**Hand-over note: leg press for the home multi-gym family**

Owners of our customer's multi-gyms have no proper leg exercise. They want a seated leg press attachment that bolts to the gym and works its own 95 kg stack. Expect 1,500 a year.

**Use**
- Users weigh up to 135 kg and push with both legs. The whole stack should give at least 1,400 N at the feet all through the stroke.
- Foot travel is at least 380 mm. The soles may tip by 10° at most.
- The back rest adjusts over at least 270 mm, in steps of 45 mm or less. One hand releases it with 40 N or less.
- Life is 50,000 full-stack presses, in a heated room, with sweat.
- It must pass EN ISO 20957-1 and -2, home class.

**Fit**
- The gym's face offers one of five pairs of M10 bolts. Pitch / height above the floor: 94/138, 114/119, 128/104, 108/87 or 130/56 mm.
- The gym's cable hangs down midway between them, in line with the face, and ends in an eyelet for an M10 bolt. The stack can rise 1,100 mm.
- In use it may take 2,400 mm along the gym's face and 1,500 mm out from it. Leave 550 mm between face and foot plate for stepping in.
- Mass is 65 kg at most, for two people on a staircase.

**Money:** factory cost of €450 at most.

**Maker:** a fitness-equipment shop that cuts, presses, bends, machines, welds and coats steel. Its suppliers cover castings, forgings, extrusions, plastics, rubber, foam, upholstery, timber, springs, rope, bearings and fasteners.

---

## What the stack asks of the legs

The stack weighs 95 × 9.81 = 932 N. Tied straight to a swinging foot plate it gives too little, so the cable needs a ratio. I settle on 2:1, which puts 1,864 N in the main cable. The push is square to the plate and up to about 25° off its path, and pulleys and pivots rub. I therefore design for 2,600 N at the feet, with the same force on the back pad. The seat carries 135 × 9.81 = 1,324 N.

The two pushes must balance inside the frame. The arm to the gym then carries mainly cable forces.

## Beside the gym, not end-on

| Choice | Option | Result |
|---|---|---|
| Position | End-on to the gym | About 2,210 mm out from the face; limit 1,500 |
| | **Alongside, on a side arm** | 1,321 mm out; the cable turns one right angle |
| Foot plate | Fixed to one swinging arm | Soles tip by the full 43° |
| | Carriage on the floor rails | Push 649 mm above the rails; on a 300 mm wheelbase, 2,600 × 649 / 300 = 5.6 kN on the rollers |
| | **Four-bar linkage** | Soles tip about 2° |
| Ratio | Direct cable | About 790 N at the feet at the start |
| | Direct cable, crank twice as long | 710 mm crank runs into the seat post at 703 |
| | **Floating pulley** | 1,580 N at the start; the stack rises 938 mm |
| Floor frame | One 76.2 × 3 tube | 139 MPa, and no central gap for the cable anchor |
| | **Two 60 × 3 tubes** | 116 MPa, but 3 kg more per metre |

The frame stresses come from 2,600 N × 649 mm over the section modulus. The rails leave a 26 mm gap, and the cable's 22 mm end fitting sits in it.

## A linkage that keeps the soles steady

The press arm pivots 115 mm above the floor and is 600 mm long between pivots. A swing of 43° moves the feet 2 × 600 × sin 21.5° = 440 mm. A second arm, 621 mm long, holds the plate's angle.

The press arm is 60 × 3.5 tube in S355. Above its gussets, 2,600 N × 0.39 m over 8,300 mm³ gives 122 MPa.

Each pivot has two flanged steel bushes, lined with PTFE, on a 20 mm ground axle, clamped by a 1/2-13 bolt. Bushes cost less than ball bearings and suit a slow swing. The flanges take side thrust. The most loaded bush is estimated at 4.3 kN in a press, and catalogues allow sintered bronze of this size only about 4 in motion. On 20 × 20 mm the lining sees 11 MPa; catalogues allow it over 100 in slow motion.

## Drawing in the cable

The press arm's tail lifts a pulley 355 mm from the pivot. The cable is anchored between the rails, passes over that pulley, under one inside the seat post, and round a nearly flat one on the back post. It then runs along the side arm to the floating pulley.

The arm draws in 8.9 mm of cable per degree at rest and up to 11.6 late in the stroke, 469 mm in all. Force along the feet's path is therefore 1,864 × 0.51 / 0.6 = 1,580 N at first and about 2,060 N late in the stroke, before friction.

The cable climbs at 8° to the back post. The post's lower leg leans forward by 8°, so a pulley mounted square to it lies in the cable's plane.

The rope is 4 mm and breaks at 12.4 kN, over six times its load. The end fitting and bracket adapter are slotted, so a finished cable can be fitted and renewed.

## Seat and back for every leg length

The back pad slides on a 38.1 mm square stem with nine holes at 38.1 mm, a range of 305 mm. A spring pin locks it positively; a friction clamp could slip under 2,600 N. The spring has a rate of 1.57 N/mm and is compressed 11 to 20 mm, so the pull is 17 to 31 N before friction. A screw under the stem's tail keeps it captive.

The stem is long enough to keep 170 mm guided at the ninth hole. With 100 mm less, only 70 mm would be: a heavy push low on the pad could make the sleeve's mouth and the stem's end yield locally by some tenths of a millimetre, and pulling the pad by its top edge could wedge it. Pulled 225 mm off its axis, the stem wedges only at a friction above 170 / (2 × 225) = 0.38, more than acetal on paint should give; the shorter one would wedge at 0.16.

The seat's centre lies within 10 mm of the seat post's axis in the front position and 65 mm behind it in the rear one. Seat and back share one board and one cushion, so one mould serves both.

## Materials and processes at 1,500 a year

Press dies for sheet metal do not pay at this volume. Simple moulds do, and with stock tube and laser-cut plate they serve the cost limit.

| Pieces | Material | Process and what it asks |
|---|---|---|
| Rails, seat post, seat beam, sleeve, stem | S355 | Sawn, drilled, milled; stock sizes |
| Press arm, handle | S355 | Bent, then cut or drilled; holes clear of bends |
| Back post, stabilizer, rim | S235 | Bent; radii near two diameters or more |
| Gussets, hood, inner ribs, panel, post bridges, floating bracket | S355 | Laser, some folded or rolled |
| Feet, cheeks, connector plates, outer ribs, flange, upright, saddle | S235 | Laser, some folded or rolled |
| Pivot sleeves, pin barrel | S235 | Cut from tube or bar; weldable steel, threads and seats masked |
| Plunger, gland, pulley bushes, adapter, end fitting | 11SMnPb30, zinc | Turned; none is welded |
| Pulleys; stem liners | PA6-GF30; acetal | Moulded; even walls and draft |
| Cushions; boards | Self-skinning foam; plywood | Moulded; routed |
| Tread, grips | EPDM | Die-cut sheet; cut tube |

Steel weldments are powder coated against sweat. The pivot axles are only blackened; a corrosion test must show whether that is enough, or they need plating. Wherever a bolt would crush a hollow section, a spacer tube is welded in.

**Bought:** 6203 bearings, circlips, PTFE-lined bushes, cable with swaged stops, rubber-faced stops, tube plugs, T-handle, tee nuts and fasteners.

## Order of assembly

1. Weld and coat the base, side arm, linkage arms, foot plate, stem, handle, pulley mount and floating bracket.
2. Press in bushes and bearings, snap in the liners, fix the tread.
3. Bolt the side arm to the base and the gym.
4. Thread the gym's cable through the floating bracket, fit the bracket's pulley and hang the eyelet on its bolt. Fit the pulley mount and press arm. Thread and anchor the main cable.
5. Fit the stabilizer and foot plate; check for free swing.
6. Fit handle, seat and back. Slide in the stem, then fit its stop screw and pull pin.

## Check against the brief

| Target | Verdict |
|---|---|
| 1,400 N at the feet | Met: 1,580 N at the weakest point of the push, before friction adds to it |
| Stack rise 1,100 mm | Met: 938 mm |
| Foot travel 380 mm | Met: 440 mm |
| Soles tip 10° at most | Met: about 2° |
| Back range 270, steps 45 mm | Met: 305 and 38.1 mm |
| Release 40 N | Not yet shown: the spring takes 31 N at full pull, but its tolerance and the friction of a pin that carries part of the back's weight come on top. Measure the pull on a sample, and soften the spring if it passes 40 N |
| 2,400 × 1,500 mm in use | Met: about 2,210 × 1,321 mm |
| 550 mm to step in | Met: 655 mm, ahead of the side arm |
| Gym's bolts and eyelet | Met: the flange has all five pairs; the eyelet swings on an M10 bolt |
| 135 kg user, full push | To be tested; see the ninth hole below |
| 50,000 full presses | To be tested; the gusset weld ends are estimated at 75,000 |
| EN ISO 20957 | **Missed:** the linkage is open, and fingers can reach the arms, the pulleys and the stops at both ends of the stroke. Covers that stay clear through the whole swing have to be worked out, at some weight; then the press has to be tested, including its pinch gaps |
| 65 kg | **Missed:** about 72 kg estimated; twin rails, a 4 mm seat post and 8 mm gussets are the price of strength. At least 7 kg must come off, and whatever covers add: 70 × 2 rails save about 2 kg at 119 MPa, foot plate, side arm and handle must give the rest, and weld life has to be worked out again |
| €450 | Not costed, so open until the parts list is priced; served by plain bushes, shared seat parts and no press dies |

Weak spots:
- At the ninth hole a heavy push low on the pad still tilts the stem in its sleeve. Over 170 mm of guide, the tilting moment loads the sleeve's mouth and the stem's end with 70 / 170 = 41% of the force that 70 mm would give. Whether they still yield locally has to be worked out.
- The forward stop is steel on steel. The user's legs normally end the stroke, but a full push can still land there. Its effect on the gussets' heels and the 6 mm front foot must be calculated before release; the model has no buffer yet.
- With only the stack's 4.5 kg top plate, the return torque at full stroke is about 58 N m against 51 from the linkage's own weight. It may need a touch to start back, unless the friction of pivots and pulleys proves smaller than the difference; if not, the linkage must get lighter. Covers hung on the arms would eat into the 7 N m between the two, so the sum must be done again with them.
- If the forward stop takes the whole push, each bush at the press arm's lower pivot sees about 11 kN. That is 28 MPa on the PTFE lining, well within the catalogues' 100, but it has to be tested, and so has the bushes' wear.

## Bare linkage, 7 kg too much

The model that follows still has bare arms and all of its 72 kg. Both hold up its release: the arms for the user's safety, the weight for the buyer's 65 kg.

design.py (build123d, millimetres) builds the pieces and their assembly, and ends with product, the parts list, where each made piece names the folder of its shop programs. Its other words: bodies: what moves as one, the first standing still; joins: how the copies of a body hold; joints: a tree, each at 0 in the pose drawn; after: joints that move first; holds_by: the pair that keeps a setting, or hand, or load; stops: copies that meet at the end of a range; loops: pins that close a linkage; couples: gears, screws, belts and cables; springs: their two ends; cables: drawn only; order: each copy with the way it comes from, and how far; show: about six seconds of the product at work; stands: false if it is held, hung or bolted down; mounted: what a wall, door or bench holds; slack: loose by nature, but captive; part_of: the larger machine; carries: the load of its use; yearly: how many are made in a year; spec: the ratings, loads, sizes and flows of such a product. Part 1 of 2:

FILE: design.py
"""Seated leg press that bolts to a multi-gym and lifts its weight stack by cable."""
from math import acos, copysign, cos, degrees, hypot, radians, sin, sqrt, tan

from build123d import *


def polar(length, angle):
    return Vector(length, 0).rotate(Axis.Z, angle)


def centre_line(start, heading, steps):
    """Edges of a bent tube. A step is a straight length, or (angle to the left, radius)."""
    edges, point = [], Vector(start)
    for step in steps:
        if isinstance(step, tuple):
            angle, radius = step
            end = point + polar(2 * radius * sin(radians(abs(angle)) / 2), heading + angle / 2)
            edges.append(Edge.make_tangent_arc(point, polar(1, heading), end))
            heading += angle
        else:
            end = point + polar(step, heading)
            edges.append(Edge.make_line(point, end))
        point = end
    return edges


def side(point=(0, 0), y=0, angle=0):
    """The side view's plane at point (x, z), with its normal toward -y."""
    x, z, _ = Vector(point)
    return Pos(x, y, z) * Rot(90, 0, 0) * Rot(0, 0, angle)


# Stock and fasteners
THIN, SHEET, PLATE, THICK, HEAVY = 3, 4, 5, 6, 8
LIGHT_WALL, WALL, HEAVY_WALL, SEAT_POST_WALL = 1.5, 2, 3, 4
BEND_R = 150
BOLT_D, BOLT_HOLE, AXLE_BORE, WASHER_T = 10, 11, 10.2, 2
PIVOT_D, PIVOT_HOLE, PIVOT_LENGTH, PIVOT_PITCH, PIVOT_WASHER_T = 12.7, 13, 165, 25.4 / 13, 2.5  # 1/2-13 UNC
VENT, FIT_UP = 6, 0.3  # weld vents, and the play of a tube in the hole that it is welded into

# Base frame; the press arm's pivot is at x = 0
RAIL_D, RAIL_Y, RAIL_Z = 60, 43, 48
RAIL_SIDE, DECK_Z = RAIL_Y + RAIL_D / 2, RAIL_Z + RAIL_D / 2 + PLATE
FOOT_W, FOOT_R = 160, 8
FRONT_X, FRONT_ANGLE, REAR_X, REAR_ANGLE = 11, 70, 1394, 55
RAIL_FROM = FRONT_X + (FOOT_R + THICK) * tan(radians(FRONT_ANGLE / 2)) + RAIL_Z / tan(radians(FRONT_ANGLE))
RAIL_TO = REAR_X - (FOOT_R + THICK) * tan(radians(REAR_ANGLE / 2)) - RAIL_Z / tan(radians(REAR_ANGLE))
CHEEK_Y = 67
PRESS_PIVOT, STAB_PIVOT = Vector(0, 115), Vector(-126, 94)
ANCHOR_X, STOP_X, STOP_Z = 292, 339, 103
POST_BRIDGE, STOP_BRIDGE = (110, 2 * RAIL_Y, 7.5), (50, 64, 5)  # length, width, bend radius
POST_D, RECLINE, SEAT_POST_X = 76.2, 13, 703  # 3 inch tube
BACK_POST_X, BACK_LEAN, BACK_TILT, BACK_LOWER, BACK_UPPER = 1275, 8, 23, 232, 322
BACK_MITRE = POST_D / 2 * tan(radians(BACK_LEAN)) + 1
BACK_STEPS = [BACK_MITRE + BACK_LOWER, (-BACK_LEAN - BACK_TILT, BEND_R), BACK_UPPER]
BACK_TOP = centre_line(Vector(BACK_POST_X, DECK_Z) - polar(BACK_MITRE, 90 + BACK_LEAN), 90 + BACK_LEAN, BACK_STEPS)[-1] @ 1
SLEEVE_DROP = 72
SLEEVE_AT = BACK_TOP - polar(SLEEVE_DROP, 90 - BACK_TILT)
ARM_X, BEAM_Z, BEAM_W, BEAM_H, BEAM_FRONT, BEAM_REAR = 1199, 276, 80, 40, -582, 34
SEAT_AT, BOARD_PITCH, HANDLE_AT, HANDLE_PITCH, SEAT_SHIFT = -430, 250, -149, 88, 55
SEAT_BOLTS = [SEAT_AT - BOARD_PITCH / 2, SEAT_AT + BOARD_PITCH / 2]
HANDLE_BOLTS = [HANDLE_AT - HANDLE_PITCH / 2, HANDLE_AT + HANDLE_PITCH / 2]
BEAM_HOLES = sorted(x + shift for x in SEAT_BOLTS + HANDLE_BOLTS for shift in (0, SEAT_SHIFT))
BEAM = Pos(ARM_X, 0, BEAM_Z) * Rot(0, RECLINE, 0)
SEAT_POST = Pos(SEAT_POST_X, 0, DECK_Z) * Rot(0, RECLINE, 0)
BACK_POST = Pos(BACK_POST_X, 0, DECK_Z) * Rot(0, -BACK_LEAN, 0)
SLEEVE = Pos(SLEEVE_AT.X, 0, SLEEVE_AT.Y) * Rot(0, RECLINE, 0)
SEAT_POST_H = (SEAT_POST.inverse() * BEAM).position.Z
COPE_X = (BACK_POST_X - ARM_X - (BEAM_Z - DECK_Z) * tan(radians(BACK_LEAN))) * cos(radians(BACK_LEAN)) / cos(radians(BACK_LEAN + RECLINE))
SEAT_POST_EAR = 8
SLOT_W, SLOT_R, FRONT_SLOT, REAR_SLOT = 30, 8.5, (4, 128), (13, 122)
BOSS_D, BOSS_WALL, BOSS_HOLE, BOSS_OUT = 21.3, 5, 21.5, 39  # EN 10220 tube
SPACER_D, SPACER_WALL = 17.2, 2.9  # EN 10220 tube, welded in wherever a bolt would crush a hollow section
SPACER_HOLE = SPACER_D + FIT_UP
RAIL_TIE_L = RAIL_SIDE + RAIL_Y + sqrt(RAIL_D ** 2 - SPACER_D ** 2) / 2  # ends under the saddle
POST_SPACER_L = sqrt(POST_D ** 2 - SPACER_D ** 2)  # ends under the wrap

# Pulleys and cable
SMALL_D, LARGE_D, PULLEY_W, GROOVE, GROOVE_LIP = 88.9, 114, 24, 9, 8.8
FORK = 28  # forks, cheeks and the anchor's gap are jigged 0.5 wide, and drawn here as their bolts close them
CABLE_D = 5  # nylon over a 4 mm 7x19 rope that breaks at 12.4 kN
BEARING_BORE, BEARING_D, BEARING_W = 17, 40, 12  # 6203
PULLEY_SEAT, SPIGOT_D = BEARING_D - 0.08, BEARING_BORE - 0.03
CLIP_D, CLIP_T, CLIP_GROOVE, HUB_TOP = 42.5, 1.75, 1.85, 11  # DIN 472 circlip for a bore of 40
SMALL_R, LARGE_R = (d / 2 - GROOVE + CABLE_D / 2 for d in (SMALL_D, LARGE_D))
PULLEY_1, FLOAT_Y = Vector(-952, 237), -858
PULLEY_3 = Vector(-115, -LARGE_R, 92)
PULLEY_4_H, PULLEY_5 = 66, Vector(351, 168)
CABLE_Z = (BACK_POST * Pos(PULLEY_3) * Pos(LARGE_R, 0)).position.Z
WRAP_FROM, WRAP_TO, WRAP_LEG, MOUNT_BOLTS = 48, 133, 16, (63, 118)
WRAP_R = POST_D / 2 + 0.4  # slips over the post when both are coated
RETAINER_D, RETAINER_L = 14, 23.5
RETAINER_ANGLE = 180 + degrees(acos(-PULLEY_3.X / hypot(PULLEY_3.X, PULLEY_3.Y)))
BRACKET_R, BRACKET_BASE, BRACKET_NECK, BRACKET_NOSE, BRACKET_W = 49, 72, 57, 53, 40
ROPE_D, SWAGE_D, SWAGE_L, SWAGE_SHANK, SWAGE_NECK = 4, 10, 9, 6, 12  # head and shank are both swaged on the stripped rope
SWAGE_HOLE, ROPE_HOLE, ROPE_SLOT = 10.5, 6.5, 6.2  # the finished cable enters adapter and end fitting from the side
ADAPTER_D, ADAPTER_HEAD, ADAPTER_SHANK, ADAPTER_NECK, ADAPTER_FLOOR = 20, 11, 12, 12, 5
FITTING_D, FITTING_FOOT, FITTING_TOP, FITTING_SEAT = 22, -13, 32, 22
ANCHOR_BUSH_D, ANCHOR_BUSH_L, ANCHOR_PLAY = 14, 2 * RAIL_Y - RAIL_D, 0.15
STOP_D, STOP_T = 50, 6
STOP_STUD, STOP_BOSS_D, STOP_BOSS_L = 40, 20, 12

# Side arm
SADDLE_L, SADDLE_ARC, SADDLE_PITCH = 174, 144, 140
RAIL_HOLES = [ANCHOR_X, ARM_X - SADDLE_PITCH / 2, ARM_X + SADDLE_PITCH / 2]
LOWER_W, LOWER_H, LOWER_Z, UPPER_D = 100, 50, 53, 32
LOWER_FROM, FLANGE_Y = -RAIL_Y - 14, -982
UPRIGHT_Y, TAB_Y, EYELET_Z = -909, -932, 128
FLANGE_HOLES = [(47, 138), (57, 119), (64, 104), (54, 87), (65, 56)]  # M10 bolts of the host gym
LOWER_VENT, PLUG_D, PLUG_L = FLANGE_Y + 40, UPPER_D - 2 * WALL - 0.2, 25

# Linkage
PRESS_D, STAB_D, OVERHANG, HUB_D = 60, 50, 32, 33.7
PRESS_WALL, HUB_HOLE = 3.5, HUB_D + FIT_UP
LEAD_IN, BUSH_ROOT = 0.5, 1.7  # on the axles' ends; on the sleeves' mouths, to clear the bend under the bushes' flanges
AXLE_D, AXLE_PLAY, HUB_BORE, BUSH_L, BUSH_FLANGE, END_PLAY = 20, 0.08, 23, 21.5, 1.5, 0.4  # flanged PTFE-lined steel bush 20 x 23 x 21.5
HUB_L = 2 * (CHEEK_Y - BUSH_FLANGE - END_PLAY)
ELBOW, TAIL_DROP, KNEE, PRESS_MIDDLE, PRESS_UPPER = Vector(BEND_R, 307), 7, 32, 150, 195
HOOD_R, HOOD_SLOPE, HOOD_ARC, HOOD_BACK, HOOD_PEAK, HOOD_W = 62, 56, 71, 112, 34, 56
TAIL_START, TAIL_L = ELBOW + polar(BEND_R, 270 - TAIL_DROP), 142
TAIL_END = TAIL_START + polar(TAIL_L, -TAIL_DROP)
TAIL_MITRE = Axis(TAIL_START, polar(1, -TAIL_DROP)).intersect(Plane(PULLEY_5, z_dir=polar(1, 90 + HOOD_SLOPE)).offset(HOOD_R + THIN))
PRESS_STEPS = [TAIL_L, (TAIL_DROP - 90, BEND_R), PRESS_MIDDLE, (-KNEE, BEND_R), PRESS_UPPER + OVERHANG]
PRESS_END = centre_line(TAIL_END, 180 - TAIL_DROP, PRESS_STEPS)[-1] @ 1
PRESS_TOP = PRESS_END - polar(OVERHANG, 90 - KNEE)
STAB_KNEE, STAB_START = 31, STAB_PIVOT - Vector(0, OVERHANG)
STAB_STEPS = [OVERHANG + 319, (-STAB_KNEE, 280), 169 + OVERHANG]
STAB_END = centre_line(STAB_START, 90, STAB_STEPS)[-1] @ 1
STAB_TOP = STAB_END - polar(OVERHANG, 90 - STAB_KNEE)
STROKE = 43  # degrees, 440 at the feet
FOOT_BEND = Vector(FRONT_X + FOOT_R * tan(radians(FRONT_ANGLE / 2)), THICK)
# The gussets' heels end the stroke on the front foot, this far up its leaf, where the rails back it
HEEL = [PRESS_PIVOT + (FOOT_BEND + polar(up, FRONT_ANGLE) - PRESS_PIVOT).rotate(Axis.Z, -STROKE) for up in (8, 34)]

# Foot plate: x toward the user, y up the panel
FOOT_AT, FOOT_TILT = Vector(216, 697), 13
FOOT = side(FOOT_AT, 0, FOOT_TILT)
PANEL = FOOT * Rot(0, 90, 0)
RIM_D, RIM_BACK, RIM_W, RIM_BOTTOM, RIM_SIDE, RIM_SEAM = 25.4, 8, 640, -172, 215, 0.4
RIM_LOW_R, RIM_TOP_R, RIM_CROWN = 90, 115, 10
RIM_CLAMP, HANDLE_CLAMP = 50, 64  # straights beside the crowns for the bender's clamp
RIM_CROWN_R = (RIM_W / 2 - RIM_TOP_R * (1 - sin(radians(RIM_CROWN))) - RIM_CLAMP * cos(radians(RIM_CROWN))) / sin(radians(RIM_CROWN))
RIM_HALF = [RIM_W / 2 - RIM_LOW_R - RIM_SEAM / 2, (90, RIM_LOW_R), RIM_SIDE, (90 - RIM_CROWN, RIM_TOP_R), RIM_CLAMP]
RIM_STEPS = [*RIM_HALF, (2 * RIM_CROWN, RIM_CROWN_R), *RIM_HALF[::-1]]
RIB_Y, CROSS_W, CROSS_H, CROSS_R = 187, 50, 25, 4
RIB_BOLTS = [(-20, 88), (-43, 15), (-20, -56)]
SCREW_HOLE, PANEL_T, TREAD_T = 5.5, 3, 2
SCREWS = [(0, 237), (0, -124), *[(s * x, y) for x, y in [(140, 230), (266, 193), (290, 88), (290, -19), (278, -124), (206, -124), (103, -124)] for s in (1, -1)]]

# Seat, back and handle
BOARD_T, LIP_IN, LIP_W, LIP_H, LIP_TAPER = 18, 6, 7, 8, 8  # the cushion's lip and its groove
SOCKET_D, SOCKET_PITCH, STUB_H = 50, 110, 14  # two stubs of the cushion sit in the board's sockets
TNUT_D, TNUT_L, TNUT_FLANGE, TNUT_T = 12.5, 14, 32, 2
CUSHION_H, CUSHION_TAPER, CUSHION_R, FLUTE_W, FLUTE_PITCH = 60, 12, 32, 4, 11
FLUTE_IN, BOARD_EDGE = 42, 6
SEAM_W, SEAMS = 3, [(4.5, 17), (8.5, 34), (15, 46), (25, 54.5)]  # round the cushion's flank: inset, height
# Sleeve and stem are 2 and 1.5 inch telescoping precision tube: bore and outside hold 0.3
SLEEVE_W, SLEEVE_R, SLEEVE_FROM, SLEEVE_TO = 50.8, 5, -72, 130
WINDOW = SLEEVE_W + FIT_UP
STEM_W, STEM_R, STEM_FROM, STEM_TO, STEM_PITCH, STEM_HOLES = 38.1, 5, -82, 403, 38.1, 9
LINER_T, LINER_R, LINER_EDGE, LINER_PLAY, LINER_NOTCH, LINER_MOUTH = 2.9, 1.5, 0.05, 0.1, 12, 1.5
LINER_TOP, LINER_FRONT, LINER_REAR = SLEEVE_W / 2 - HEAVY_WALL - LINER_PLAY, SLEEVE_FROM - LINER_T, SLEEVE_TO + 2
BUTTON_X, BUTTON_D, BUTTON_H, TONGUE_L, TONGUE_W, TONGUE_SLIT = -58, 10, 2, 30, 12, 1.5
CATCH_X, CATCH_D, CATCH_HEAD_D, CATCH_HEAD, CHANNEL_W = STEM_TO - 18, 4, 7, 2.6, 9  # stop screw under the stem's tail
BACK_TRAVEL = (STEM_HOLES - 1) * STEM_PITCH + 2
BACK_HOME = LINER_FRONT - STEM_FROM - SLEEVE_W / 2 * tan(radians(BACK_TILT - RECLINE))
BACK_RAISE = 12
BACK = SLEEVE * Pos(STEM_FROM, 0) * Rot(0, BACK_TILT - RECLINE - 90, 0) * Rot(0, 0, -90)
HANDLE_D, HANDLE_W, HANDLE_LEG, HANDLE_R, HANDLE_CROWN = 32, 410, 210, 60, 9
HANDLE_CROWN_R = (HANDLE_W / 2 - HANDLE_R * (1 - sin(radians(HANDLE_CROWN))) - HANDLE_CLAMP * cos(radians(HANDLE_CROWN))) / sin(radians(HANDLE_CROWN))
HANDLE_HALF = [HANDLE_LEG, (90 - HANDLE_CROWN, HANDLE_R), HANDLE_CLAMP]
HANDLE_STEPS = [*HANDLE_HALF, (2 * HANDLE_CROWN, HANDLE_CROWN_R), *HANDLE_HALF[::-1]]
HANDLE_FRONT = -(centre_line((0, 0), 0, HANDLE_STEPS)[3] @ 0.5).X
TAB_L, TAB_W, TAB_H, TAB_SEAT = HANDLE_PITCH + 32, 40, 20, 23  # a bar that cradles the handle
HANDLE = BEAM * Pos(HANDLE_AT + TAB_W ** 2 / 16 / HANDLE_CROWN_R, 0, BEAM_H / 2 + TAB_SEAT)
GRIP_D, GRIP_BORE, GRIP_L = 39, 31, 188
COLLAR_D, COLLAR_BORE, COLLAR_L, CAP_END, CAP_CHAMFER, CAP_HOLE = 42, 32.5, 10, 4, 2, 12
SET_SCREW = 4  # under the collars and caps

# Pull pin, measured outward from the sleeve's face
PIN_X, PIN_D, PIN_HOLE, PIN_NOSE, PIN_LIFT = -48, 10, 10.5, 12, 9
BARREL_D, BARREL_L, BARREL_BORE, GLAND_THREAD, GLAND_PITCH, GLAND_L, GLAND_HEAD, GLAND_AF = 22, 49, 14.5, 16, 1.5, 19, 4, 19
PIN_COLLAR_D, PIN_COLLAR_L, PIN_SHANK, PIN_END, PIN_THREAD_L = 14, 4, 8, 68, 12
GLAND_BORE, RELIEF_D, RELIEF_W = 8.3, 13.8, 3.15
TOMMY_D, TOMMY_AT = 3, PIN_END - PIN_THREAD_L - 4  # a bar holds the plunger here while the knob is tightened on threadlocker
SPRING_D, SPRING_WIRE, SPRING_FREE, SPRING_L = 13.5, 1.2, 37, BARREL_L - GLAND_L - PIN_COLLAR_L
PIN = SLEEVE * side((PIN_X, 0), -SLEEVE_W / 2)

UP = (Align.CENTER, Align.CENTER, Align.MIN)
DOWN = (Align.CENTER, Align.CENTER, Align.MAX)


def outline(*corners):
    """Adds a polygon to the sketch; a corner is (x, y) or (x, y, radius)."""
    with BuildSketch() as sketch:
        Polygon(*[c[:2] for c in corners], align=None)
        for x, y, radius in (c for c in corners if len(c) == 3):
            fillet(sketch.vertices().sort_by_distance((x, y, 0))[0], radius)
    add(sketch.sketch)


def holes(d, *places):
    with Locations(*places):
        Circle(d / 2, mode=Mode.SUBTRACT)


def cross_holes(d, *places):
    """Holes along y through the part, at (x, z)."""
    with Locations(*[side(p) for p in places]):
        Cylinder(d / 2, 300, mode=Mode.SUBTRACT)


def xy(point):
    return point.X, point.Y


def tube(d, bore, length):
    with BuildPart() as part:
        with BuildSketch():
            Circle(d / 2)
            holes(bore, (0, 0))
        extrude(amount=length)
    return part.part


def box_section(w, h, r, wall):
    RectangleRounded(w, h, r)
    RectangleRounded(w - 2 * wall, h - 2 * wall, r - wall, mode=Mode.SUBTRACT)


def oval_section(w, h, wall):
    SlotOverall(w, h)
    SlotOverall(w - 2 * wall, h - 2 * wall, mode=Mode.SUBTRACT)


def bent_tube(d, wall, start, heading, steps):
    with BuildPart() as part:
        with BuildSketch(Plane(Vector(start), x_dir=(0, 0, 1), z_dir=polar(1, heading))):
            Circle(d / 2)
            holes(d - 2 * wall, (0, 0))
        sweep(path=Wire(centre_line(start, heading, steps)))
    return part.part


def turned(*profile):
    """A half section of (radius, z) revolved about z."""
    with BuildPart() as part:
        with BuildSketch(Plane.XZ):
            outline(*profile)
        revolve(axis=Axis.Z)
    return part.part


def k_factor(radius, t):
    return 0.38 if radius <= t else 0.43 if radius <= 3 * t else 0.5


def allowance(angle, radius, t):
    return radians(angle) * (radius + k_factor(radius, t) * t)


def folded(blank, t, bends):
    """A blank folded upward at each (x where the bend starts, angle, inside radius), outermost first."""
    with BuildPart() as part:
        extrude(blank, amount=t)
        for x, angle, radius in bends:
            way, zone = copysign(1, x), allowance(angle, radius, t)
            root, hinge = Plane((x, 0, 0), z_dir=(way, 0, 0)), Axis((x, 0, t + radius), (0, -way, 0))
            leaf = split(part.part, root.offset(zone), mode=Mode.PRIVATE)
            split(bisect_by=root, keep=Keep.BOTTOM)
            revolve(part.faces().filter_by(Plane.YZ).filter_by_position(Axis.X, x - 0.01, x + 0.01), hinge, angle)
            add(leaf.translate((-way * zone, 0, 0)).rotate(hinge, angle))
    return part.part


# ---------------------------------------------------------------- base frame

def make_rail():
    with BuildPart() as rail:
        with BuildSketch(Plane.YZ):
            Circle(RAIL_D / 2)
            holes(RAIL_D - 2 * HEAVY_WALL, (0, 0))
        extrude(amount=REAR_X)
        split(bisect_by=Plane((RAIL_FROM, 0, 0), z_dir=(sin(radians(FRONT_ANGLE)), 0, -cos(radians(FRONT_ANGLE)))))
        split(bisect_by=Plane((RAIL_TO, 0, 0), z_dir=(-sin(radians(REAR_ANGLE)), 0, -cos(radians(REAR_ANGLE)))))
        cross_holes(SPACER_HOLE, *[(x, 0) for x in RAIL_HOLES])
    return rail.part


def make_spacer(length):
    return tube(SPACER_D, SPACER_D - 2 * SPACER_WALL, length)


def foot_blank(sole, crown, leaf, angle, floor_hole=None):
    """The sole lies on the floor; the leaf closes the rails' ends."""
    top, half = allowance(angle, FOOT_R, THICK) + leaf, FOOT_W / 2
    with BuildSketch() as blank:
        with BuildLine():
            Polyline((-sole, -half), (top, -half), (top, half), (-sole, half))
            ThreePointArc((-sole, half), (-sole - crown, 0), (-sole, -half))
        make_face()
        fillet(blank.vertices().group_by(Axis.X)[-1], 25)
        fillet(blank.vertices().group_by(Axis.X)[0], 6)
        if floor_hole:
            holes(13, (floor_hole, 0))  # for a floor anchor
    return blank.sketch, THICK, [(0, angle, FOOT_R)]


def front_foot_sheet():
    return foot_blank(72, 20, 84, FRONT_ANGLE)


def rear_foot_sheet():
    return foot_blank(48, 44, 94, REAR_ANGLE, floor_hole=-32)


def make_front_foot():
    return folded(*front_foot_sheet())


def make_rear_foot():
    return folded(*rear_foot_sheet())


def make_cheek():
    with BuildPart() as cheek:
        with BuildSketch():
            outline((-58, THICK), (*xy(FOOT_BEND), FOOT_R + 1), (*xy(FOOT_BEND + polar(94, FRONT_ANGLE)), 10), (8, 139, 20), (-150, 112, 22), (-150, 68, 18))
            holes(PIVOT_HOLE, PRESS_PIVOT, STAB_PIVOT)
            holes(14, (-61, 103), (-87, 56))
            holes(32, (-26, 47))
        extrude(amount=PLATE)
    return cheek.part

def bridge_sheet(length, width, radius):
    """A deck on the rails, with a tongue folded down between them at each end."""
    deck, neck = length / 2 - radius - PLATE, RAIL_Y - sqrt((RAIL_D / 2) ** 2 - (RAIL_D / 2 - radius) ** 2)
    tip = deck + allowance(90, radius, PLATE) + RAIL_D / 2 - radius
    with BuildSketch() as blank:
        Rectangle(2 * tip, 2 * neck - 6)
        with GridLocations(2 * tip, 2 * RAIL_Y, 2, 2):
            Circle(RAIL_D / 2 + 0.2, mode=Mode.SUBTRACT)
        RectangleRounded(2 * deck - 1, width, 3)
    return blank.sketch, PLATE, [(deck, 90, radius), (-deck, 90, radius)]


def make_post_bridge():
    with BuildPart() as bridge:
        add(folded(*bridge_sheet(*POST_BRIDGE)))
        Cylinder(VENT / 2, PLATE, align=UP, mode=Mode.SUBTRACT)
    return bridge.part


def make_stop_bridge():
    with BuildPart() as bridge:
        add(folded(*bridge_sheet(*STOP_BRIDGE)))
        Cylinder(BOLT_HOLE / 2, PLATE, align=UP, mode=Mode.SUBTRACT)
    return bridge.part


def make_stop_boss():
    return tube(STOP_BOSS_D, BOLT_D, STOP_BOSS_L)

def make_seat_post():
    with BuildPart() as post:
        with Locations((0, 0, -20)):
            add(tube(POST_D, POST_D - 2 * SEAT_POST_WALL, 20 + SEAT_POST_H - BEAM_H / 2 + SEAT_POST_EAR))
        split(bisect_by=Plane(Rot(0, -RECLINE, 0)))
        with BuildSketch(Plane.YZ), Locations((0, SEAT_POST_H)):
            SlotOverall(BEAM_W, BEAM_H)
        extrude(amount=POST_D, both=True, mode=Mode.SUBTRACT)
        for (low, high), way in ((FRONT_SLOT, -1), (REAR_SLOT, 1)):
            with BuildSketch(Plane.YZ), Locations((0, (low + high) / 2)):
                RectangleRounded(SLOT_W, high - low, SLOT_R)
            extrude(amount=way * POST_D, mode=Mode.SUBTRACT)
        cross_holes(BOSS_HOLE, (0, PULLEY_4_H))
    return post.part


def make_boss():
    return tube(BOSS_D, BOSS_D - 2 * BOSS_WALL, BOSS_OUT - FORK / 2)


# The back post lies in its bending plane, with x along the sleeve.
BACK_POST_FLAT = SLEEVE * side()
BACK_POST_FOOT = BACK_POST_FLAT.inverse() * BACK_POST
BACK_START, BACK_HEADING = (BACK_POST_FOOT * Pos(0, 0, -BACK_MITRE)).position, 90 + BACK_LEAN + RECLINE


def make_back_post():
    with BuildPart() as post:
        add(bent_tube(POST_D, HEAVY_WALL, BACK_START, BACK_HEADING, BACK_STEPS))
        split(bisect_by=Plane(BACK_POST_FOOT.position, z_dir=polar(1, 90 + RECLINE)))
        with BuildSketch(Plane.YZ):
            RectangleRounded(WINDOW, WINDOW, SLEEVE_R)
        extrude(amount=POST_D, both=True, mode=Mode.SUBTRACT)
        with Locations(*[(BACK_POST_FOOT * Pos(0, 0, h)).position for h in MOUNT_BOLTS]):
            Cylinder(SPACER_HOLE / 2, 2 * POST_D, mode=Mode.SUBTRACT)
    return post.part


def make_seat_beam():
    cope = Pos(COPE_X, 0) * Rot(0, -BACK_LEAN - RECLINE, 0)
    with BuildPart() as beam:
        with BuildSketch(Plane.YZ.offset(BEAM_FRONT)):
            oval_section(BEAM_W, BEAM_H, WALL)
        extrude(amount=COPE_X - BEAM_FRONT + BEAM_H)
        split(bisect_by=Plane(cope * Rot(0, -90, 0)).shift_origin((COPE_X, 0, 0)).offset((COPE_X - BEAM_REAR) * cos(radians(BACK_LEAN + RECLINE))))
        with Locations(cope):
            Cylinder(POST_D / 2, 100, mode=Mode.SUBTRACT)
        with Locations(*[(x, 0) for x in BEAM_HOLES]):
            Cylinder(SPACER_HOLE / 2, BEAM_H, mode=Mode.SUBTRACT)
        cross_holes(SPACER_HOLE, (0, 0))
    return beam.part


def make_sleeve():
    with BuildPart() as sleeve:
        with BuildSketch(Plane.YZ.offset(SLEEVE_FROM)):
            box_section(SLEEVE_W, SLEEVE_W, SLEEVE_R, HEAVY_WALL)
        extrude(amount=SLEEVE_TO - SLEEVE_FROM)
        with Locations(side((PIN_X, 0))):
            Cylinder(PIN_HOLE / 2, SLEEVE_W, align=UP, mode=Mode.SUBTRACT)
        with Locations((BUTTON_X, 0)):
            Hole(PIN_HOLE / 2)
    return sleeve.part


# ---------------------------------------------------------------- side arm

def make_saddle():
    with BuildPart() as saddle:
        with BuildSketch(Plane(Rot(-SADDLE_ARC / 2, 0, 0))), Locations((0, -RAIL_D / 2 - THIN / 2)):
            Rectangle(SADDLE_L, THIN)
        revolve(axis=Axis.X, revolution_arc=SADDLE_ARC)
        cross_holes(BOLT_HOLE, (-SADDLE_PITCH / 2, 0), (SADDLE_PITCH / 2, 0))
    return saddle.part


def make_lower_tube():
    with BuildPart() as lower:
        with BuildSketch(Plane.XZ.offset(-LOWER_FROM)):
            oval_section(LOWER_W, LOWER_H, WALL)
        extrude(amount=LOWER_FROM - FLANGE_Y)
        with Locations((0, -RAIL_Y, RAIL_Z - LOWER_Z)):
            Cylinder(RAIL_D / 2 + THIN, 2 * LOWER_W, rotation=(0, 90, 0), mode=Mode.SUBTRACT)
        with Locations((0, LOWER_VENT)):
            Cylinder(VENT / 2, LOWER_H, align=DOWN, mode=Mode.SUBTRACT)
    return lower.part


UPPER_L = -BEAM_W / 2 - UPRIGHT_Y - PLATE


def make_upper_tube():
    return tube(UPPER_D, UPPER_D - 2 * WALL, UPPER_L)


def make_plug():
    return tube(PLUG_D, BOLT_D, PLUG_L)


def make_flange():
    with BuildPart() as flange:
        with BuildSketch():
            outline((-86, 26, 12), (86, 26, 12), (86, 104, 80), (62, 151, 14), (0, 161, 250), (-62, 151, 14), (-86, 104, 80))
            holes(10.5, *[(s * x, z) for x, z in FLANGE_HOLES for s in (1, -1)])
        extrude(amount=THICK)
    return flange.part


def make_upright():
    """One side of the upright, drawn in y and z."""
    foot = LOWER_Z + LOWER_H / 2
    with BuildPart() as upright:
        with BuildSketch():
            outline((FLANGE_Y, foot), (UPRIGHT_Y, foot), (UPRIGHT_Y, 108, 20), (TAB_Y, 134, 20), (TAB_Y, 198, 20), (UPRIGHT_Y, 232, 30), (UPRIGHT_Y, 298), (FLANGE_Y, 312, 36))
            holes(BOLT_HOLE, PULLEY_1, (PULLEY_1.X, EYELET_Z))
            holes(7, (-957, 188))
        extrude(amount=THIN)
    return upright.part


def make_upright_web():
    with BuildPart() as web:
        with BuildSketch():
            RectangleRounded(FORK + 2 * THIN + 4, 44, 3)
            holes(VENT, (0, 0))
        extrude(amount=PLATE)
    return web.part


def make_stop_tab():
    with BuildPart() as tab:
        with BuildSketch():
            RectangleRounded(FORK - FIT_UP, 36, 1)
            holes(BOLT_HOLE, (0, 0))
        extrude(amount=PLATE)
    return tab.part


# ---------------------------------------------------------------- linkage

def make_press_arm():
    with BuildPart() as arm:
        add(bent_tube(PRESS_D, PRESS_WALL, TAIL_END, 180 - TAIL_DROP, PRESS_STEPS))
        with Locations(Pos(PULLEY_5) * Rot(0, 0, HOOD_SLOPE)):
            Box(300, 2 * (HOOD_R + THIN), 2 * PRESS_D, mode=Mode.SUBTRACT)
        with Locations(PRESS_TOP):
            Cylinder(HUB_HOLE / 2, 2 * PRESS_D, mode=Mode.SUBTRACT)
    return arm.part


def make_stabilizer():
    with BuildPart() as arm:
        add(bent_tube(STAB_D, WALL, STAB_START, 90, STAB_STEPS))
        with Locations(STAB_PIVOT, STAB_TOP):
            Cylinder(HUB_HOLE / 2, 2 * STAB_D, mode=Mode.SUBTRACT)
    return arm.part


def make_pivot_sleeve():
    with BuildPart() as sleeve:
        add(tube(HUB_D, HUB_BORE, HUB_L))
        chamfer(sleeve.edges().filter_by(GeomType.CIRCLE).group_by(SortBy.RADIUS)[0], BUSH_ROOT)
    return sleeve.part


def make_axle():
    with BuildPart() as axle:  # clamped between the plates by the pivot bolt
        add(tube(AXLE_D - AXLE_PLAY, PIVOT_HOLE, 2 * CHEEK_Y))
        chamfer(axle.edges().filter_by(GeomType.CIRCLE).group_by(SortBy.RADIUS)[-1], LEAD_IN)
    return axle.part


def make_gusset():
    with BuildPart() as gusset:
        with BuildSketch():
            outline((6, 308), (-40, 274, 50), (-28, 190, 200), (-31, 116, 40), (-28, 84, 40), (-62, 44, 8), (*xy(HEEL[0]), 3), (*xy(HEEL[1]), 10),
                    (14, 68, 30), (74, 124, 90), (130, 138, 8), (135, 170))
            holes(2 * BEND_R - 6, ELBOW)
            holes(HUB_HOLE, PRESS_PIVOT)
            holes(13, (-19, 254), (-13, 211), (-10, 165))
            holes(30, (29, 152))
        extrude(amount=HEAVY)
    return gusset.part


HOOD_START = polar(HOOD_R, 90 + HOOD_SLOPE)
HOOD_END = polar(HOOD_R, 90 + HOOD_SLOPE - HOOD_ARC)
HOOD_FLOOR = STOP_Z + THIN - PULLEY_5.Y


def make_hood_side():
    """Drawn about the pulley's axle."""
    heel = HOOD_START - polar(HOOD_BACK, HOOD_SLOPE)
    crest = HOOD_START + polar(HOOD_R * tan(radians(HOOD_ARC / 2)), HOOD_SLOPE)
    peak = HOOD_END + polar(HOOD_PEAK, HOOD_SLOPE - HOOD_ARC)
    with BuildPart() as hood:
        with BuildSketch():
            outline(xy(heel), (-40, HOOD_FLOOR), (4, HOOD_FLOOR, 4), (5, -22, 30), (22, -4, 20), (30, 30, 50), xy(peak), (*xy(crest), HOOD_R))
            holes(BOLT_HOLE, (0, 0))
            holes(30, (-36, -33))
            holes(10, (17, 42), (-23, 41), (-51, 13), (-76, -19), (-98, -48))
        extrude(amount=THIN)
    return hood.part


def hood_strap_sheet():
    with BuildSketch() as blank:
        with Locations((-HOOD_BACK, 0)):
            RectangleRounded(HOOD_BACK + allowance(HOOD_ARC, HOOD_R, THIN) + HOOD_PEAK, HOOD_W, 4, align=(Align.MIN, Align.CENTER))
    return blank.sketch, THIN, [(0, HOOD_ARC, HOOD_R)]


def make_hood_strap():
    return folded(*hood_strap_sheet())


def make_stop_plate():
    with BuildPart() as plate:
        with BuildSketch():
            RectangleRounded(36, FORK + 2 * THIN + 6, 3)
        extrude(amount=THIN)
    return plate.part


def make_connector():
    pivots = [(p - FOOT_AT).rotate(Axis.Z, -FOOT_TILT) for p in (PRESS_TOP, STAB_TOP)]
    notch = CROSS_W / 2 + 2
    with BuildPart() as plate:
        with BuildSketch():
            outline((-1, 133, 2), (-38, 123, 80), (-90, 89, 100), (-240, 81, 29), (-236, 35, 27), (-1, -96, 2),
                    (-1, -notch), (-CROSS_H - 2, -notch, 4), (-CROSS_H - 2, notch, 4), (-1, notch))
            holes(PIVOT_HOLE, *pivots)
            holes(BOLT_HOLE, *RIB_BOLTS)
            holes(19, (-62, 61), (-80, -19))
            holes(30, (pivots[0] + pivots[1]) / 2)
        extrude(amount=PLATE)
    return plate.part


# ---------------------------------------------------------------- foot plate

def make_rim():
    return bent_tube(RIM_D, LIGHT_WALL, (RIM_SEAM / 2, RIM_BOTTOM), 0, RIM_STEPS)


def panel_face(inset):
    path = centre_line((RIM_SEAM / 2, RIM_BOTTOM), 0, RIM_STEPS)
    with BuildSketch() as panel:
        with BuildLine():
            add(path[1:-1])
            Line(path[-1] @ 0, path[0] @ 1)
        make_face()
        offset(amount=-inset)
        holes(SCREW_HOLE, *SCREWS)
    return panel.sketch


def make_panel():
    with BuildPart() as panel:
        extrude(panel_face(10), amount=PANEL_T)
    return panel.part


def make_tread():
    with BuildPart() as tread:  # non-slip face, bonded all over; the screws keep its edge from lifting
        extrude(panel_face(15), amount=TREAD_T)
    return tread.part


def make_outer_rib():
    with BuildPart() as rib:
        with BuildSketch():
            outline((0, -142), (0, 226), (-21, 214, 15), (-61, 12, 80), (-20, -142, 8))
            holes(17, (-18, 132), (-25, 71), (-38, 7), (-20, -61))
        extrude(amount=SHEET)
    return rib.part


def make_inner_rib():
    notch = CROSS_W / 2 + FIT_UP
    with BuildPart() as rib:
        with BuildSketch():
            outline((0, 130), (-32, 114, 40), (-56, 50, 80), (-62, 0, 40), (-38, -70, 15), (0, -92), (0, -notch), (-CROSS_H, -notch, 2), (-CROSS_H, notch, 2), (0, notch))
            holes(BOLT_HOLE, *RIB_BOLTS)
        extrude(amount=PLATE)
    return rib.part


def make_cross_tube():
    with BuildPart() as cross:
        with BuildSketch():
            box_section(CROSS_H, CROSS_W, CROSS_R, WALL)
        extrude(amount=RIB_Y, both=True)
        with Locations(Rot(0, -90, 0)):
            Cylinder(VENT / 2, CROSS_H, align=UP, mode=Mode.SUBTRACT)
    return cross.part


# ---------------------------------------------------------------- seat, back and handle

def pad_face(inset=0):
    """The outline that boards and cushions share, with the narrow end toward +y."""
    with BuildSketch() as pad:
        with BuildLine():
            nose = ThreePointArc((100, 198), (0, 214), (-100, 198))
            tail = ThreePointArc((-166, -166), (0, -211), (166, -166))
            Line(nose @ 1, tail @ 0)
            Line(tail @ 1, nose @ 0)
        make_face()
        fillet(pad.vertices().group_by(Axis.Y)[-1], 60)
        fillet(pad.vertices().group_by(Axis.Y)[0], 80)
        if inset:
            offset(amount=-inset)
    return pad.sketch


def make_board():
    with BuildPart() as board:
        extrude(pad_face(), amount=BOARD_T)
        fillet(board.edges().group_by(Axis.Z)[0], BOARD_EDGE)
        with BuildSketch(Plane.XY.offset(BOARD_T)):
            add(pad_face(LIP_IN) - pad_face(LIP_IN + LIP_W))
        extrude(amount=-LIP_H - 1, mode=Mode.SUBTRACT)
        with Locations((0, 0, BOARD_T)):
            with GridLocations(0, BOARD_PITCH, 1, 2):
                CounterBoreHole(TNUT_D / 2, TNUT_FLANGE / 2 + 0.5, TNUT_T)
            with GridLocations(0, SOCKET_PITCH, 1, 2):
                Hole(SOCKET_D / 2)
    return board.part


def make_cushion():
    with BuildPart() as cushion:
        extrude(pad_face(), amount=CUSHION_H, taper=CUSHION_TAPER)
        fillet(cushion.edges().group_by(Axis.Z)[-1], CUSHION_R)
        with BuildSketch(Plane.XY.offset(CUSHION_H)):
            with GridLocations(FLUTE_PITCH, 0, 19, 1):
                Rectangle(FLUTE_W, 500)
            add(pad_face(FLUTE_IN), mode=Mode.INTERSECT)
            add(pad_face(FLUTE_IN - 2) - pad_face(FLUTE_IN + 2))
        extrude(amount=-2.5, mode=Mode.SUBTRACT)
        for inset, height in SEAMS:
            with BuildSketch(Plane.XY.offset(height)):
                add(pad_face(inset - SEAM_W) - pad_face(inset))
            extrude(amount=CUSHION_H, mode=Mode.SUBTRACT)
        extrude(pad_face(LIP_IN) - pad_face(LIP_IN + LIP_W), amount=LIP_H, dir=(0, 0, -1), taper=LIP_TAPER)
        with GridLocations(0, SOCKET_PITCH, 1, 2):
            Cone(SOCKET_D / 2 - 2, SOCKET_D / 2, STUB_H, align=DOWN)
    return cushion.part


def make_stem():
    with BuildPart() as stem:
        with BuildSketch(Plane.YZ.offset(STEM_TO)):
            box_section(STEM_W, STEM_W, STEM_R, HEAVY_WALL)
        extrude(amount=STEM_FROM - STEM_TO - 10)
        split(bisect_by=Plane(SLEEVE.inverse() * BACK), keep=Keep.BOTTOM)
        cross_holes(PIN_HOLE, *[(PIN_X + i * STEM_PITCH, 0) for i in range(STEM_HOLES)])
        with Locations((CATCH_X, 0)):
            Cylinder(CATCH_D / 2, STEM_W, align=DOWN, mode=Mode.SUBTRACT)
    return stem.part


def make_stem_plate():
    with BuildPart() as plate:  # two heights for the back board
        with BuildSketch():
            RectangleRounded(75, 310, 5)
            holes(BOLT_HOLE, (0, 0), *[(0, s * BOARD_PITCH / 2 + t * BACK_RAISE) for s in (1, -1) for t in (1, -1)])
        extrude(amount=HEAVY)
    return plate.part


def arch(start, end, half, radius):
    """A drafted block from x = start to end that rises from the liner's edge, with its top corners rounded."""
    with BuildPart() as block:
        with BuildSketch(Plane.XY.offset(LINER_EDGE)), Locations(((start + end) / 2, 0)):
            Rectangle(end - start, 2 * half)
        extrude(amount=half - LINER_EDGE, taper=0.5)
        fillet(block.edges().filter_by(Axis.X).group_by(Axis.Z)[-1], radius)
    return block.part


def make_liner():
    """Half a lining, right through the sleeve. The halves rest on each other; a button on a tongue snaps into the sleeve, and the stem keeps it there."""
    inner, channel_end = LINER_TOP - LINER_T, CATCH_X - BACK_TRAVEL - CATCH_HEAD_D / 2
    tip = BUTTON_X - TONGUE_W / 2
    with BuildPart() as liner:
        add(arch(SLEEVE_FROM - 1, LINER_REAR, LINER_TOP, LINER_R + LINER_T))  # one wall thickness round the corners
        add(arch(LINER_FRONT, SLEEVE_FROM, SLEEVE_W / 2, SLEEVE_R))
        add(arch(LINER_FRONT - 5, LINER_REAR + 5, inner, LINER_R), mode=Mode.SUBTRACT)
        mouth = liner.faces().sort_by(Axis.X)[0].edges()
        chamfer([e for e in mouth if abs(e.center().Y) < inner + 0.1 and e.center().Z < inner + 0.1], LINER_MOUTH)
        with BuildSketch():
            with Locations((tip - TONGUE_SLIT, 0)):
                Rectangle(TONGUE_L + TONGUE_SLIT, TONGUE_W + 2 * TONGUE_SLIT, align=(Align.MIN, Align.CENTER))
            with Locations((tip, 0)):
                Rectangle(2 * TONGUE_L, TONGUE_W, align=(Align.MIN, Align.CENTER), mode=Mode.SUBTRACT)
            with Locations((channel_end, 0)):  # the stop screw's channel
                RectangleRounded(STEM_TO, CHANNEL_W, CATCH_HEAD_D / 2, align=(Align.MIN, Align.CENTER))
        extrude(amount=SLEEVE_W, mode=Mode.SUBTRACT)
        with Locations((BUTTON_X, 0, LINER_TOP)):
            Cylinder(BUTTON_D / 2, BUTTON_H, align=UP)
            Hole(BUTTON_D / 5)
        with BuildSketch(Plane.XZ), Locations((BUTTON_X, LINER_TOP)):  # the button's ramp
            Polygon((BUTTON_D / 2 + 0.5, 0), (BUTTON_D / 2 + 0.5, BUTTON_H), (-1, BUTTON_H), align=None)
        extrude(amount=BUTTON_D, both=True, mode=Mode.SUBTRACT)
        cross_holes(LINER_NOTCH, (PIN_X, 0))
    return liner.part


def make_handle():
    return bent_tube(HANDLE_D, HEAVY_WALL, (HANDLE_FRONT, -HANDLE_W / 2), 0, HANDLE_STEPS)

def make_handle_tab():
    with BuildPart() as tab:
        Box(TAB_L, TAB_W, TAB_H, align=UP)
        cross_holes(HANDLE_D + FIT_UP, (0, TAB_SEAT))
        with Locations((0, 0, TAB_H)), GridLocations(HANDLE_PITCH, 0, 2, 1):
            Hole(BOLT_HOLE / 2)
    return tab.part


def make_grip():
    return tube(GRIP_D, GRIP_BORE, GRIP_L)


def set_screw_hole():
    with Locations(Pos(0, 0, COLLAR_L / 2) * Rot(0, 90, 0)):
        Cylinder(SET_SCREW / 2, COLLAR_D, align=UP, mode=Mode.SUBTRACT)


def make_collar():
    with BuildPart() as collar:
        add(tube(COLLAR_D, COLLAR_BORE, COLLAR_L))
        set_screw_hole()
    return collar.part

def make_grip_cap():
    with BuildPart() as cap:
        add(turned((CAP_HOLE / 2, -CAP_END), (COLLAR_D / 2 - CAP_CHAMFER, -CAP_END), (COLLAR_D / 2, CAP_CHAMFER - CAP_END), (COLLAR_D / 2, COLLAR_L),
                   (COLLAR_BORE / 2, COLLAR_L), (COLLAR_BORE / 2, 0), (CAP_HOLE / 2, 0)))
        set_screw_hole()
    return cap.part


def make_barrel():
    with BuildPart() as barrel:
        add(tube(BARREL_D, BARREL_BORE, BARREL_L))
        with Locations((0, 0, BARREL_L)):
            Hole(GLAND_THREAD / 2, GLAND_L + 2)
    return barrel.part


PIN_STEP = BARREL_L - GLAND_L - PIN_LIFT
PLUNGER = [(PIN_D / 2 - 1.5, -PIN_NOSE), (PIN_D / 2, 1.5 - PIN_NOSE), (PIN_D / 2, 0), (PIN_COLLAR_D / 2, 0), (PIN_COLLAR_D / 2, PIN_COLLAR_L), (PIN_D / 2, PIN_COLLAR_L),
           (PIN_D / 2, PIN_STEP), (PIN_SHANK / 2, PIN_STEP), (PIN_SHANK / 2, PIN_END - 1), (PIN_SHANK / 2 - 1, PIN_END)]


def make_plunger():
    with BuildPart() as plunger:
        add(turned((0, -PIN_NOSE), *PLUNGER, (0, PIN_END)))
        cross_holes(TOMMY_D, (0, TOMMY_AT))
    return plunger.part


def make_gland():
    with BuildPart() as gland:
        with BuildSketch():
            RegularPolygon(GLAND_AF / 2, 6, major_radius=False)
        extrude(amount=GLAND_HEAD)
        add(turned((0, -GLAND_L), (GLAND_THREAD / 2 - 1, -GLAND_L), (GLAND_THREAD / 2, 1 - GLAND_L), (GLAND_THREAD / 2, -RELIEF_W), (RELIEF_D / 2, -RELIEF_W), (RELIEF_D / 2, 0), (0, 0)))
        Hole(GLAND_BORE / 2)
    return gland.part


def make_spring():
    return tube(SPRING_D, SPRING_D - 2 * SPRING_WIRE, SPRING_L)


# ---------------------------------------------------------------- cable drive

def pulley(d):
    r, seat, lip, hub = d / 2, PULLEY_SEAT / 2, PULLEY_W / 2, BEARING_W / 2
    mouth = [(seat, hub), (CLIP_D / 2, hub), (CLIP_D / 2, hub + CLIP_GROOVE), (seat, hub + CLIP_GROOVE), (seat, HUB_TOP - 1), (seat + 0.6, HUB_TOP), (seat + 3.2, HUB_TOP)]
    shoulder = [(seat + 3.2, -hub - 2.5), (seat - 1.8, -hub - 2.5), (seat - 1.7, -hub), (seat, -hub)]
    face = [(seat + 3.6, 1.75, 1), (r - GROOVE - 4, 1.75, 1), (r - GROOVE - 3.5, 4), (r - 2.5, lip), (r - 0.2, lip)]
    groove = [(r, GROOVE_LIP), (r - GROOVE - 1.2, 0, 3), (r, -GROOVE_LIP)]
    with BuildPart() as wheel:
        add(turned(*mouth, *face, *groove, *[(c[0], -c[1], *c[2:]) for c in face[::-1]], *shoulder))
        with BuildSketch(), PolarLocations((seat + r - GROOVE) / 2, 6):
            Rectangle(r - GROOVE - seat - 4, 2.2)
        extrude(amount=4, both=True)
    return wheel.part


def make_small_pulley():
    return pulley(SMALL_D)


def make_large_pulley():
    return pulley(LARGE_D)


PULLEY_BUSH = [(SPIGOT_D / 2 - 0.4, 0.5), (SPIGOT_D / 2, 1.2), (SPIGOT_D / 2, BEARING_W / 2), (11, BEARING_W / 2), (11, FORK / 2)]


def make_pulley_bush():
    return turned((AXLE_BORE / 2, PULLEY_BUSH[0][1]), *PULLEY_BUSH, (AXLE_BORE / 2, FORK / 2))


def wrap_sheet():
    with BuildSketch() as blank:
        with Locations((-WRAP_LEG, 0)):
            RectangleRounded(2 * WRAP_LEG + allowance(180, WRAP_R, THIN), WRAP_TO - WRAP_FROM, 12, align=(Align.MIN, Align.CENTER))
    return blank.sketch, THIN, [(0, 180, WRAP_R)]


def make_wrap():
    with BuildPart() as wrap:
        add(folded(*wrap_sheet()))
        with GridLocations(0, MOUNT_BOLTS[1] - MOUNT_BOLTS[0], 1, 2):
            Cylinder(BOLT_HOLE / 2, 2 * POST_D, align=UP, mode=Mode.SUBTRACT)
    return wrap.part


def make_mount_plate():
    with BuildPart() as plate:
        with BuildSketch():
            outline((-14, 36), (-86, 30, 70), (-152, -52, 30), (-112, -90, 26), (-66, -42, 50), (-14, -44), (-14, -30))
            holes(2 * (WRAP_R + THIN), (0, 0))
            holes(BOLT_HOLE, xy(PULLEY_3))
            holes(20, (-92, -24))
            holes(10, (-64, 8), (-66, -14), (-52, -30))
        extrude(amount=HEAVY)
    return plate.part


def make_retainer():
    with BuildPart() as pin:  # keeps a slack cable in the groove, and lets its swaged end be threaded along it
        Cylinder(RETAINER_D / 2, RETAINER_L, align=UP)
    return pin.part


def bracket_sheet():
    """One side of the floating housing, about the axle. The two noses meet edge to edge, and only rest on the stop."""
    # One deep fold would strike the brake's punch: two halves on a solid base
    tail, nose, flange = BRACKET_BASE - THIN, BRACKET_NOSE - 2 * THIN, allowance(90, THIN, THIN) + FORK / 2 - THIN
    with BuildSketch() as blank:
        Circle(BRACKET_R)
        with Locations((tail, 0)):
            Rectangle(tail + nose + flange, BRACKET_W, align=(Align.MAX, Align.CENTER))
        outline((BRACKET_NECK, BRACKET_W / 2), xy(polar(BRACKET_R, 55)), xy(polar(BRACKET_R, -55)), (BRACKET_NECK, -BRACKET_W / 2))
        holes(BOLT_HOLE, (0, 0))
        for angle in (50, 230):
            SlotArc(Edge.make_circle(25, start_angle=angle, end_angle=angle + 80), 7, mode=Mode.SUBTRACT)
    return blank.sketch, THIN, [(-nose, 90, THIN)]


def make_bracket():
    return folded(*bracket_sheet())


def make_bracket_base():
    with BuildPart() as base:  # fillet-welded between the halves
        with BuildSketch():
            RectangleRounded(FORK, BRACKET_W, 1)
            holes(ADAPTER_SHANK + 0.5, (0, 0))
        extrude(amount=HEAVY)
    return base.part


def make_adapter():
    with BuildPart() as adapter:
        add(turned((ROPE_HOLE / 2, -ADAPTER_NECK), (ADAPTER_SHANK / 2, -ADAPTER_NECK), (ADAPTER_SHANK / 2, 0), (ADAPTER_D / 2, 0), (ADAPTER_D / 2, ADAPTER_HEAD),
                   (SWAGE_HOLE / 2, ADAPTER_HEAD), (SWAGE_HOLE / 2, ADAPTER_FLOOR), (ROPE_HOLE / 2, ADAPTER_FLOOR)))
        Box(ROPE_SLOT, ADAPTER_D, 2 * (ADAPTER_NECK + ADAPTER_HEAD), align=(Align.CENTER, Align.MAX, Align.CENTER), mode=Mode.SUBTRACT)
    return adapter.part


FITTING = [(FITTING_D / 2, FITTING_FOOT), (FITTING_D / 2, FITTING_TOP - 6), (FITTING_D / 2 - 5, FITTING_TOP)]


def make_fitting():
    with BuildPart() as fitting:
        add(turned(*FITTING, (ROPE_HOLE / 2, FITTING_TOP), (ROPE_HOLE / 2, FITTING_SEAT), (SWAGE_HOLE / 2, FITTING_SEAT), (SWAGE_HOLE / 2, FITTING_FOOT)))
        cross_holes(ANCHOR_BUSH_D, (0, 0))
        Box(ROPE_SLOT, FITTING_D, FITTING_TOP, align=(Align.CENTER, Align.MAX, Align.MIN), mode=Mode.SUBTRACT)
    return fitting.part


def make_anchor_bush():
    return tube(ANCHOR_BUSH_D - ANCHOR_PLAY, AXLE_BORE, ANCHOR_BUSH_L)


# ---------------------------------------------------------------- bought parts

def hexagon(af, height):
    with BuildPart() as head:
        with BuildSketch():
            RegularPolygon(af / 2, 6, major_radius=False)
        extrude(amount=height)
        add(turned((0, 0), (af / 2, 0), (af * 0.58, af / 16), (af * 0.58, height - af / 16), (af / 2, height), (0, height)), mode=Mode.INTERSECT)
    return head.part


def make_bolt(length, d=BOLT_D, af=16, head=6.4):
    with BuildPart() as bolt:
        add(hexagon(af, head))
        add(turned((0, 0), (d / 2, 0), (d / 2, 0.6 - length), (d / 2 - 0.6, -length), (0, -length)))
    return bolt.part


def make_nut(d, af, height, collar=0):
    with BuildPart() as nut:
        add(hexagon(af, height))
        if collar:
            with Locations((0, 0, height)):
                Cone(0.47 * af, 0.4 * af, collar, align=UP)
        Hole(d / 2)
    return nut.part


def make_tread_screw():
    with BuildPart() as screw:
        add(turned((0, -16), (1.9, -16), (2.5, -15.4), (2.5, 0), (4.75, 0), (4.75, 0.4), (4.1, 1.5, 2), (1.9, 2.75), (0, 2.75)))
        with BuildSketch(Plane.XY.offset(2.75)):
            RegularPolygon(1.5, 6, major_radius=False)
        extrude(amount=-2, mode=Mode.SUBTRACT)
    return screw.part


def make_set_screw():
    with BuildPart() as screw:
        add(turned((0, -5), (SET_SCREW / 2 - 0.5, -5), (SET_SCREW / 2, -4.5), (SET_SCREW / 2, 0), (0, 0)))
        with BuildSketch():
            RegularPolygon(1, 6, major_radius=False)
        extrude(amount=-2, mode=Mode.SUBTRACT)
    return screw.part


def make_stop_screw():
    with BuildPart() as screw:
        add(turned((0, -6), (CATCH_D / 2 - 0.5, -6), (CATCH_D / 2, -5.5), (CATCH_D / 2, 0), (CATCH_HEAD_D / 2, 0), (CATCH_HEAD_D / 2, CATCH_HEAD), (0, CATCH_HEAD)))
        with Locations((0, 0, CATCH_HEAD)):
            Box(CATCH_HEAD_D, 1.2, 1.1, align=DOWN, mode=Mode.SUBTRACT)
    return screw.part


def make_circlip():
    with BuildPart() as clip:
        with BuildSketch():
            Circle(CLIP_D / 2)
            holes(CLIP_D - 6, (0.4, 0))
            Rectangle(CLIP_D, 7, align=(Align.MIN, Align.CENTER), mode=Mode.SUBTRACT)
        extrude(amount=CLIP_T)
    return clip.part


def flanged(bore, d, length, flange_d, flange_t):
    return turned((bore / 2, -length), (d / 2, -length), (d / 2, 0), (flange_d / 2, 0), (flange_d / 2, flange_t), (bore / 2, flange_t))


def make_stop():
    return turned((0, 0), (STOP_D / 2, 0, 2), (STOP_D / 2, -STOP_T), (BOLT_D / 2, -STOP_T), (BOLT_D / 2, -STOP_T - STOP_STUD), (0, -STOP_T - STOP_STUD))


def tube_plug(face, wall, head=3):
    with BuildPart() as plug:
        extrude(face, amount=head)
        fillet(plug.edges().group_by(Axis.Z)[-1], 2)
        with BuildSketch():
            add(face)
            offset(amount=0.02 - wall)
        extrude(amount=-12)
        with BuildSketch():
            add(face)
            offset(amount=-wall - 1.8)
        extrude(amount=-12, mode=Mode.SUBTRACT)
    return plug.part


def make_knob():
    with BuildPart() as knob:
        with Locations(Pos(0, 0, 13) * Rot(90, 0, 0)):
            Cylinder(10, 64)
        fillet(knob.edges().filter_by(GeomType.CIRCLE), 8)
        Cylinder(8, 13, align=UP)
        Cylinder(PIN_SHANK / 2, PIN_THREAD_L, align=UP, mode=Mode.SUBTRACT)
    return knob.part
